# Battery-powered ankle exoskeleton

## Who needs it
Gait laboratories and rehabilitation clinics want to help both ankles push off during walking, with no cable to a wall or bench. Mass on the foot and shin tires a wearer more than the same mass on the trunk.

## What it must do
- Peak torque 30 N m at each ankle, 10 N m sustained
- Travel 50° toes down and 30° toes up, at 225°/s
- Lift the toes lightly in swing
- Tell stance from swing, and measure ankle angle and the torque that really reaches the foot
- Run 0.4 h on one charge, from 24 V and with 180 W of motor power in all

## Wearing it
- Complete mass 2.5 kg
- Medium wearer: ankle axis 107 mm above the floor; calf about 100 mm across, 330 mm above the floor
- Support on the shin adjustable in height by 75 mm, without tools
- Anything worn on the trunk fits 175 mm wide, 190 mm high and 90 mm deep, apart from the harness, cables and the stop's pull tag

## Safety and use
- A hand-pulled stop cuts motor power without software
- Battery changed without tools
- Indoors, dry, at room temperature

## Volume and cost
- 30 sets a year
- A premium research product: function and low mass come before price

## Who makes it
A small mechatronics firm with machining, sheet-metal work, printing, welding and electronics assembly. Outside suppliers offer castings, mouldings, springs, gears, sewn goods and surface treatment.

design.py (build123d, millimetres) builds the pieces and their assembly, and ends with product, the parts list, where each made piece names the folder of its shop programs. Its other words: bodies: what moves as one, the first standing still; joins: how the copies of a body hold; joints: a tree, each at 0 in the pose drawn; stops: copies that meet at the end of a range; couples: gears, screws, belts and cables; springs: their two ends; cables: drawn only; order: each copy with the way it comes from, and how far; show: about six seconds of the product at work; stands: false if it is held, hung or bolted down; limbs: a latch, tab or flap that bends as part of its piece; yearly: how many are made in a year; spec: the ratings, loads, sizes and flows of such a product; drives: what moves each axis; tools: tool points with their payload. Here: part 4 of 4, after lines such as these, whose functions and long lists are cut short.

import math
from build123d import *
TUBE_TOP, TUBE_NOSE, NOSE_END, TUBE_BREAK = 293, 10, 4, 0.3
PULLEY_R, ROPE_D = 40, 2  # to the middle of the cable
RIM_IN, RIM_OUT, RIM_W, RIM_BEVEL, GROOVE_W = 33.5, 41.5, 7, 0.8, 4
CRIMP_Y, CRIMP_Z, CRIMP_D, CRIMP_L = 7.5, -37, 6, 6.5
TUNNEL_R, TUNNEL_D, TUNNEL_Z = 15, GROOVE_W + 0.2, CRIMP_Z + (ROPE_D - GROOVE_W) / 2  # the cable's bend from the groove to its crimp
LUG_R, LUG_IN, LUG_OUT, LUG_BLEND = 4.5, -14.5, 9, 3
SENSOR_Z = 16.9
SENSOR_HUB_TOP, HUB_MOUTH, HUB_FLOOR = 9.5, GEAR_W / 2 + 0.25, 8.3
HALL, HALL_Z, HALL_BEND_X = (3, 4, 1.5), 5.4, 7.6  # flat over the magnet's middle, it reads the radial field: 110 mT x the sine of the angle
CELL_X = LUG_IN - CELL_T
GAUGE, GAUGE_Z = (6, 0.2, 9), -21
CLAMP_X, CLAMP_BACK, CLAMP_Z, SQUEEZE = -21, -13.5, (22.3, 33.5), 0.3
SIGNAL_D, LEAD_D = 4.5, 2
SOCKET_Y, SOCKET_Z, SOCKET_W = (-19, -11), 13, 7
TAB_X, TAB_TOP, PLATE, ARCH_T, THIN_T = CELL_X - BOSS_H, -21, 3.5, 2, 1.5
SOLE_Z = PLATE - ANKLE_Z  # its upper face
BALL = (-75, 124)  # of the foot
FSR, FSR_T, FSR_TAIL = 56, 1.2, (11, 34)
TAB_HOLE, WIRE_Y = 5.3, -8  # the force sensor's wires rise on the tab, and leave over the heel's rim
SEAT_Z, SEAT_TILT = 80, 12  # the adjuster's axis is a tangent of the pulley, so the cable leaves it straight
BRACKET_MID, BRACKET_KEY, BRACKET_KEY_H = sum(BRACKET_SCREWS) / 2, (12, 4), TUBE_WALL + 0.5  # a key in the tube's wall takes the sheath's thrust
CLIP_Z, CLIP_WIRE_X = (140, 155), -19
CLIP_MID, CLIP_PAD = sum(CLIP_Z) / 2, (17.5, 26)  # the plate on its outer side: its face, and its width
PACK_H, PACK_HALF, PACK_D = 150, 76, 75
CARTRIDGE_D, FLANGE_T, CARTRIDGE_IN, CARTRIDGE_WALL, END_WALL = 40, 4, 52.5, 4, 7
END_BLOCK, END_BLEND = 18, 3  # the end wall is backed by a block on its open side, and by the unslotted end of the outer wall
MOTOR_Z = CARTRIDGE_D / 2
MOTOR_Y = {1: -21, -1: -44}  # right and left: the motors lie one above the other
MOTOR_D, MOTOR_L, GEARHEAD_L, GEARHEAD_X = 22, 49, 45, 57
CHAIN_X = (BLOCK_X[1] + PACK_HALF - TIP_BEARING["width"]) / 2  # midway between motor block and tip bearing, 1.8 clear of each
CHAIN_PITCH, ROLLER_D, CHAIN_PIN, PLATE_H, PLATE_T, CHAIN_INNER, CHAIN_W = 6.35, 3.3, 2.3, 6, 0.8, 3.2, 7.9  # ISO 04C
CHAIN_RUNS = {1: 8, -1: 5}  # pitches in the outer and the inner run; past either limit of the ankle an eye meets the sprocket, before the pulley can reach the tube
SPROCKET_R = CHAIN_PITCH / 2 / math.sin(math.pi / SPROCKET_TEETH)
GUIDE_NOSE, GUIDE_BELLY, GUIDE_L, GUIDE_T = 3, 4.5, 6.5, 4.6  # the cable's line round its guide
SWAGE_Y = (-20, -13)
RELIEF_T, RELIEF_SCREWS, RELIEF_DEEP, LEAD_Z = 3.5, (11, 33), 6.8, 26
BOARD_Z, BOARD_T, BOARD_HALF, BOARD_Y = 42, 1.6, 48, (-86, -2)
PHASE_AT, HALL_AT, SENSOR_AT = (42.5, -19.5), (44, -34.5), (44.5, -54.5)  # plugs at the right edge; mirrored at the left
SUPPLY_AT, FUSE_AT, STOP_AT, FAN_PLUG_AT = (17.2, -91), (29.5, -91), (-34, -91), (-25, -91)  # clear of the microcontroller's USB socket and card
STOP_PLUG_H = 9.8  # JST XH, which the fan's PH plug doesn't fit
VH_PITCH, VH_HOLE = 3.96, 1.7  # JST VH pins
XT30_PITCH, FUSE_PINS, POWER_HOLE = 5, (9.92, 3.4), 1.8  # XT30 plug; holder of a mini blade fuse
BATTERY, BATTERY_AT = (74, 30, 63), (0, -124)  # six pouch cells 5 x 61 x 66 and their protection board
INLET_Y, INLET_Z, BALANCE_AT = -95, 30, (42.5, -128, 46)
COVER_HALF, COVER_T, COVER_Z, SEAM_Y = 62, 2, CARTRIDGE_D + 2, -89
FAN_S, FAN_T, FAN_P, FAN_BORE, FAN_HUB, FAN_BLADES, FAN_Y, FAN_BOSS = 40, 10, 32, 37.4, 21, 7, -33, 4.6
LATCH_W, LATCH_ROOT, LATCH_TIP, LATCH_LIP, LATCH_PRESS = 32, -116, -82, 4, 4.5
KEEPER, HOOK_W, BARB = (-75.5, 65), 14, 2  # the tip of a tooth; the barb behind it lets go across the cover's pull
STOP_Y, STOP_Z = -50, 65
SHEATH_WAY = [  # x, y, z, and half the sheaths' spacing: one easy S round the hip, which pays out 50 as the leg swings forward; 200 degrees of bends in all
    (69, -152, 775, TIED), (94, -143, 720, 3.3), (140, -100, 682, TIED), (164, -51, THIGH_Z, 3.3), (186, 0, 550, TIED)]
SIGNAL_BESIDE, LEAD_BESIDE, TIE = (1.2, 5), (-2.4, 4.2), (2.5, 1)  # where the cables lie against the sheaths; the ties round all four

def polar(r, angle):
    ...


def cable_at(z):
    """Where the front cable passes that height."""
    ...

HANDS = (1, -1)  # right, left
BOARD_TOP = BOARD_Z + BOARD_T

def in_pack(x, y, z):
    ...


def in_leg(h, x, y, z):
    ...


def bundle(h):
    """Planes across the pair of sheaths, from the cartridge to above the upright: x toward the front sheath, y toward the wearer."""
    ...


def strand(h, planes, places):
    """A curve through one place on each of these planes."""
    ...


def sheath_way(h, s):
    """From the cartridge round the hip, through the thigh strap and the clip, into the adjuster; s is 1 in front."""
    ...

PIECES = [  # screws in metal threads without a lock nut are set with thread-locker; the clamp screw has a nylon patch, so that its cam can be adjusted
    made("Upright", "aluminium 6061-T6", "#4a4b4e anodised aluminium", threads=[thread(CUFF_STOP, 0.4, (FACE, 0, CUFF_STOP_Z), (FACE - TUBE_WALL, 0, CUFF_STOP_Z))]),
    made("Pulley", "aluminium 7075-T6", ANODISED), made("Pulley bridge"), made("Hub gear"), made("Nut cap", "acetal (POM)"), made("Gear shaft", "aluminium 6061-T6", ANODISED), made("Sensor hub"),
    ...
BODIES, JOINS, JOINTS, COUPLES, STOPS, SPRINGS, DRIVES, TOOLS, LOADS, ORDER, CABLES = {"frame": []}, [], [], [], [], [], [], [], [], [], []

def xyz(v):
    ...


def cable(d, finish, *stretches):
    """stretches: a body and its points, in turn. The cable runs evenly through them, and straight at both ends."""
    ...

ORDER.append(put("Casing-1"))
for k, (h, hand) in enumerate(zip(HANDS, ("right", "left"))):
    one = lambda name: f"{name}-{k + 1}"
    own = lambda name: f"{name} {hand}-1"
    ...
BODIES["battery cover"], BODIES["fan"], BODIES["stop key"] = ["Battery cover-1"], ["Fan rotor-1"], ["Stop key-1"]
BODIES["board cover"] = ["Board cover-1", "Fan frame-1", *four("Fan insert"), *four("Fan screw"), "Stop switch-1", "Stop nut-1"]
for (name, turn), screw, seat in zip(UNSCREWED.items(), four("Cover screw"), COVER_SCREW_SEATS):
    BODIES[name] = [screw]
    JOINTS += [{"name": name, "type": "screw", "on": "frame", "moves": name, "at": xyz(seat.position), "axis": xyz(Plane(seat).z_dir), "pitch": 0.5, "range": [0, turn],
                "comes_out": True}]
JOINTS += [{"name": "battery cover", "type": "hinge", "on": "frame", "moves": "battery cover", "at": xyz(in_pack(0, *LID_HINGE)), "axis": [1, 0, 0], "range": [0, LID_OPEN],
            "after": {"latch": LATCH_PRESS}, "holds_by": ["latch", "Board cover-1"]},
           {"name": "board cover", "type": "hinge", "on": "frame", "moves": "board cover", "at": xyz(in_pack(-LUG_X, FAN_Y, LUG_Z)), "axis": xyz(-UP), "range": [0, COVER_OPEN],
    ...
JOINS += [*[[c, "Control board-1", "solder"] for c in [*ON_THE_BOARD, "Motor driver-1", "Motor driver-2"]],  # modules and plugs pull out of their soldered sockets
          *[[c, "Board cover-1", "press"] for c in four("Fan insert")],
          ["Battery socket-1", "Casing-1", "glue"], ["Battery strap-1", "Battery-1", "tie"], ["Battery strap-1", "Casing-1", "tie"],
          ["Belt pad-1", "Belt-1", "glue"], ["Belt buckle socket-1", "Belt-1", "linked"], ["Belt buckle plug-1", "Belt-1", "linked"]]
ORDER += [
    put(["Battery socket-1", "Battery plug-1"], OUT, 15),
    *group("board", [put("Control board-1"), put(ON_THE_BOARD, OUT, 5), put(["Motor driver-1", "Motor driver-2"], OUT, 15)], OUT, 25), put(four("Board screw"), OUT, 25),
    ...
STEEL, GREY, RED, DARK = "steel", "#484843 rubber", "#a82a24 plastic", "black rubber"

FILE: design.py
for k, (h, hand) in enumerate(zip(HANDS, ("right", "left"))):
    foot = f"{hand} foot"
    leg = lambda *points: [in_leg(h, *p) for p in points]
    beside = lambda place: [strand(h, bundle(h)[1:-1], [place] * len(SHEATH_WAY)) @ (i / 16) for i in range(17)]
    pack = lambda *points: [in_pack(h * x, y, z) for x, y, z in points]
    for s in (1, -1):  # the front and the rear drive cable
        run, way = MOTOR_Z - s * SPROCKET_R, sheath_way(h, s)
        groove = lambda *angles: leg(*[(0, s * y, z) for y, z in (polar(PULLEY_R, a) for a in angles)])
        bend_z = TUNNEL_Z + GROOVE_W / 2 + TUNNEL_R
        bend_y = math.sqrt((PULLEY_R - ROPE_D / 2 - TUNNEL_R) ** 2 - bend_z ** 2)
        tunnel = lambda *angles: leg(*[(0, s * (bend_y + y), bend_z + z) for y, z in (polar(TUNNEL_R + ROPE_D / 2, a) for a in angles)])
        pin = MOTOR_Y[h] - CHAIN_RUNS[-s] * CHAIN_PITCH
        eye = [(5, 0.6), (0, GUIDE_NOSE), (-GUIDE_L, GUIDE_BELLY), (SWAGE_Y[1], 1), (SWAGE_Y[0], 0)]
        cable(ROPE_D, STEEL, f"{hand} sprocket", pack((CHAIN_X, MOTOR_Y[h] - CHAIN_PITCH, run)),  # the line of the pull: chain, eye, then bare cable
              "frame", pack((CHAIN_X, pin + 12, run), *[(CHAIN_X, pin + y, run + s * z) for y, z in eye], (CHAIN_X, END_WALL - PACK_H + 10, run)) + [way @ (i / 60) for i in range(61)]
              + leg(*[(0, s * y, z) for _, y, z in map(cable_at, (SEAT_Z, BRACKET_MID, 25))]) + groove(SEAT_TILT, 0),
              foot, groove(-38) + tunnel(-61, -75, -90) + leg((0, s * (CRIMP_Y - CRIMP_L), CRIMP_Z)))
    bed = CARTRIDGE_IN + SIGNAL_D / 2 - SQUEEZE
    cable(SIGNAL_D, GREY, "frame", pack((bed, END_BLOCK - PACK_H + 4, MOTOR_Z), (bed, -PACK_H - 8, MOTOR_Z), (CHAIN_X - 1, -PACK_H - 38, MOTOR_Z + 2)) + beside(SIGNAL_BESIDE)
          + leg((-11, 1, 395), (-9, -13, 345), (-7.5, -17.5, 300), (-7, -17.5, 250), (-7.5, -17.5, 205), (-14, -15, 186), (CLIP_WIRE_X, -3, 170),
                (CLIP_WIRE_X, 0, CLIP_MID + 4), (CLIP_WIRE_X, 0, CLIP_MID - 4), (-19, -12, 118), (-20, -29, 88), (-20.5, -20, 64)),
          foot, leg((CLAMP_X, -1, 42), (CLAMP_X, 0, CLAMP_Z[1]), (CLAMP_X, 0, 19)))
    bed = CARTRIDGE_IN + LEAD_D / 2 - SQUEEZE
    top, pin = BOARD_TOP + 8, SENSOR_AT[1] + 6
    cable(LEAD_D, GREY, "frame", pack((SENSOR_AT[0], pin, top), (SENSOR_AT[0], pin, top + 3), (48.5, pin - 5, top + 6), (55, -70, top + 4), (55, -92, 50), (50.5, -106, 45),
                                      (49, -114, 37), (bed - 1, -123, LEAD_Z + 1.5), (bed, END_BLOCK - PACK_H + 2, LEAD_Z), (bed, -PACK_H - 2, LEAD_Z), (bed, -PACK_H - 8, LEAD_Z),
                                      (CHAIN_X - 3, -PACK_H - 36, LEAD_Z + 6), (CHAIN_X - 1.5, -PACK_H - 70, LEAD_Z + 7)) + beside(LEAD_BESIDE)
          + leg((-6, -1, 395), (3, -4, 335), (6, -5, TUBE_TOP), (6, -5, 250), (6, -5, 120), (7, 0, 75), (HALL_BEND_X, 0, 45), (HALL_BEND_X, 0, SENSOR_Z + SENSOR_HUB_TOP)))
    for s, colour in ((1, RED), (-1, DARK)):  # force sensor: taped along the sole and up the tab, then over the heel's rim and round to its plug
        o, floor, tab, x = 0.55 * s, SOLE_Z + 0.6, TAB_X - PLATE - 0.7, BALL[0]
        cable(1, colour, foot, leg(*[(x + o, y, floor) for y in (BALL[1] - FSR / 2 - FSR_TAIL[1], 35, -18, -26)], (-66, -37 - o, floor), (-57 - o, -29, floor),
                                   (-52 - o, -14 + o, floor), (-48, WIRE_Y - 1 + o, floor + 0.2), (-44, WIRE_Y + o, floor + 0.5), (-40, WIRE_Y + o, -99.3),
                                   (-33.5, WIRE_Y + o, -90.3), *[(tab, WIRE_Y + o, z) for z in (-84, -80, -54)], (tab, WIRE_Y - 7, -46 + o), (tab - 0.6, -26, -43 + o),
                                   (-34, -33 - o, -34.5), (-30, -38 - o, -30.5), (-23, -46 - o, -24), (-20.5, -49 - o, -5), (CLAMP_X, -35, SOCKET_Z - 3 + 2 * o),
                                   (CLAMP_X, SOCKET_Y[0] - 5, SOCKET_Z + 1.4 * s)))
    for s in HANDS:  # from each gauge, behind the transducer, to the splices
        cable(0.8, RED, foot, leg((CELL_X + 6, s * 8.1, GAUGE_Z + 3), (LUG_IN - 0.5, s * 8.4, -15.5), (LUG_IN + 1, s * 9, -11), (LUG_IN + 1, s * 9.5, 0),
            (LUG_IN + 1, s * 7, 9), (LUG_IN - 1, s * 4, 15), (CLAMP_X, s * 1, 18)))
    cable(0.8, RED, foot, leg((CLAMP_X, SOCKET_Y[1], SOCKET_Z + 0.5), (CLAMP_X, -6, SOCKET_Z + 1), (CLAMP_X, -1.5, 18)))
    cable(1, "#c9a23a plastic", "frame", pack((CARTRIDGE_IN + 1.5, END_BLOCK - PACK_H + 4, MOTOR_Z + 2), (51, -118, 30), (50.5, -108, 42), (52, -92, 50), (52, -70, top + 4),
        (49, SENSOR_AT[1] - 3, top + 6),
                                              (SENSOR_AT[0], SENSOR_AT[1], top + 3), (SENSOR_AT[0], SENSOR_AT[1], top)))
    tail, edge = GEARHEAD_X - GEARHEAD_L - MOTOR_L + 1.5, (BOARD_HALF + CARTRIDGE_IN) / 2  # each motor's leads run back along it, under the board, and come up on its own side
    back = lambda y: [(tail, y, MOTOR_Z + 9), (tail, y, MOTOR_Z + 10.5), (tail + 6, y, MOTOR_Z + 16), (tail + 20, y, MOTOR_Z + 14.5), (BOARD_HALF - 12, y, MOTOR_Z + 14)]
    for i, colour in enumerate((RED, DARK, "white plastic")):
        y, pin, top = MOTOR_Y[h] + 1.7 * (i - 1), PHASE_AT[1] + VH_PITCH * (i - 1), BOARD_TOP + 14
        cable(1.6, colour, "frame", pack(*back(y), (edge, (2 * y + pin) / 3, 40), (52, (y + 2 * pin) / 3, 50), (53, pin, top + 1), (48, pin, top + 6),
                                         (PHASE_AT[0], pin, top + 1.5), (PHASE_AT[0], pin, top)))
    y, top = MOTOR_Y[h] - 3.4, BOARD_TOP + 9.8
    cable(1, "#7a5fb0 plastic", "frame", pack(*back(y), (edge, y - 2, 40), (55, (y + HALL_AT[1]) / 2 - 3, 48), (55, HALL_AT[1], top + 1), (49, HALL_AT[1], top + 5),
                                              (HALL_AT[0], HALL_AT[1], top + 1.5), (HALL_AT[0], HALL_AT[1], top)))
pack = lambda *points: [in_pack(*p) for p in points]
bx = BATTERY_AT[0] + BATTERY[0] / 2
cable(1, "white plastic", "frame", pack((bx, BALANCE_AT[1], 63), (bx + 2, BALANCE_AT[1], 63), (*BALANCE_AT[:2], 59), (*BALANCE_AT[:2], BALANCE_AT[2] + 7.5)))
for s, colour in ((1, RED), (-1, DARK)):
    top, plug, pin = BOARD_TOP + 17, INLET_Z + 24, SUPPLY_AT[1] + s * XT30_PITCH / 2
    cable(2.4, colour, "frame", pack((bx, -115, 56 - 1.5 * s), (bx + 3, -115, 56 - 1.5 * s), (bx + 9, -111, 57 - 1.5 * s), (bx + 3, -106, 59 - 1.5 * s), (16, -106, 63 - 1.5 * s),
                                     (3.6 * s + 2, -101, plug + 11 - s), (3.6 * s, INLET_Y, plug + 4), (3.6 * s, INLET_Y, plug)))
    cable(2.4, colour, "frame", pack((3.6 * s, INLET_Y, INLET_Z), (3.6 * s + 0.5, INLET_Y, INLET_Z - 5), (12, INLET_Y - 1 + 1.3 * s, INLET_Z - 12), (23 + 1.5 * s, -100, 24),
                                     (23 + 1.5 * s, -101.5, 45), (20 + 1.5 * s, -101.5, top + 2), (SUPPLY_AT[0] + 1.3 * s, pin - 4 - s, top + 7 + s), (SUPPLY_AT[0], pin, top + 2),
                                     (SUPPLY_AT[0], pin, top)))
    # the leads of stop and fan lie in loops, so that the board cover can open
    top, o = BOARD_TOP + 8, 0.7 * s
    cable(1.2, "#c06aa0 plastic", "board cover", pack((13 - COVER_HALF, STOP_Y + 2 * s, STOP_Z), (17 - COVER_HALF, STOP_Y + 2 * s, STOP_Z)),
          "frame", pack((-38, STOP_Y + 8, 63 + o), (-29, STOP_Y + 9, 62 + o), (-26, STOP_Y - 6, 62 + o), (-15, -65, 61 + o), (-16, -75, 62 + o), (-28, -77, 63 + o),
                        (STOP_AT[0], STOP_AT[1] + 6 + s, 63 + o), *[(STOP_AT[0], STOP_AT[1] + 1.25 * s, BOARD_TOP + STOP_PLUG_H + up) for up in (4, 0)]))
    cable(1.2, colour, "board cover", pack((o, FAN_Y - FAN_S / 2, PACK_D - FAN_T + 0.7), (o, FAN_Y - FAN_S / 2 - 5, PACK_D - FAN_T + 0.5)),
          "frame", pack((-8, -63, 66 + o), (-23, -60, 68 + o), (-28, -38, 69 + o), (-36, -30, 69 + o), (-44, -37, 70 + o), (-41, -58, 70 + o), (-37, -74, 69 + o),
                        (FAN_PLUG_AT[0] - 1, FAN_PLUG_AT[1] + 6 + s, 65 + o), (FAN_PLUG_AT[0], FAN_PLUG_AT[1] + s, top + 4), (FAN_PLUG_AT[0], FAN_PLUG_AT[1] + s, top)))

product = {
    "name": "Untethered cable-driven ankle exoskeleton",
    "yearly": 30,
    "pieces": {name: entry for piece in PIECES for name, entry in piece.items()},
    "bodies": BODIES,
    "joins": JOINS,
    "joints": JOINTS,
    "stops": STOPS,
    "couples": COUPLES,
    "springs": SPRINGS,
    "limbs": [{"name": "latch", "of": "Battery cover-1", "box": [[-LATCH_W / 2 - 0.5, LATCH_ROOT, KEEPER[1] - 3], [LATCH_W / 2 + 0.5, KEEPER[0] + 4, PACK_D + LATCH_LIP + 1]],
               "at": xyz(in_pack(0, LATCH_ROOT, PACK_D - COVER_T / 2)), "axis": [-1, 0, 0], "range": [0, LATCH_PRESS]}],
    "drives": DRIVES,
    "tools": TOOLS,
    "cables": CABLES,
    "order": ORDER,
    "show": [
        {"move": {"right ankle": 15, "left ankle": -30, "fan": 720}, "seconds": 1.2},
        {"move": {"right ankle": -45, "left ankle": 20, "fan": 1440}, "seconds": 1.2},
        {"move": {"right ankle": 25, "left ankle": -45, "fan": 2160}, "seconds": 1.2},
        {"move": {"right ankle": -30, "left ankle": 15, "fan": 2880}, "seconds": 1.2},
        {"move": {"right ankle": 0, "left ankle": 0, "fan": 3600}, "seconds": 1.2}],
    "stands": False,  # it is worn
    "spec": {"grams": 2670, "volts": 24, "watts": 180, "run_hours": 0.4, "loads": LOADS},
}
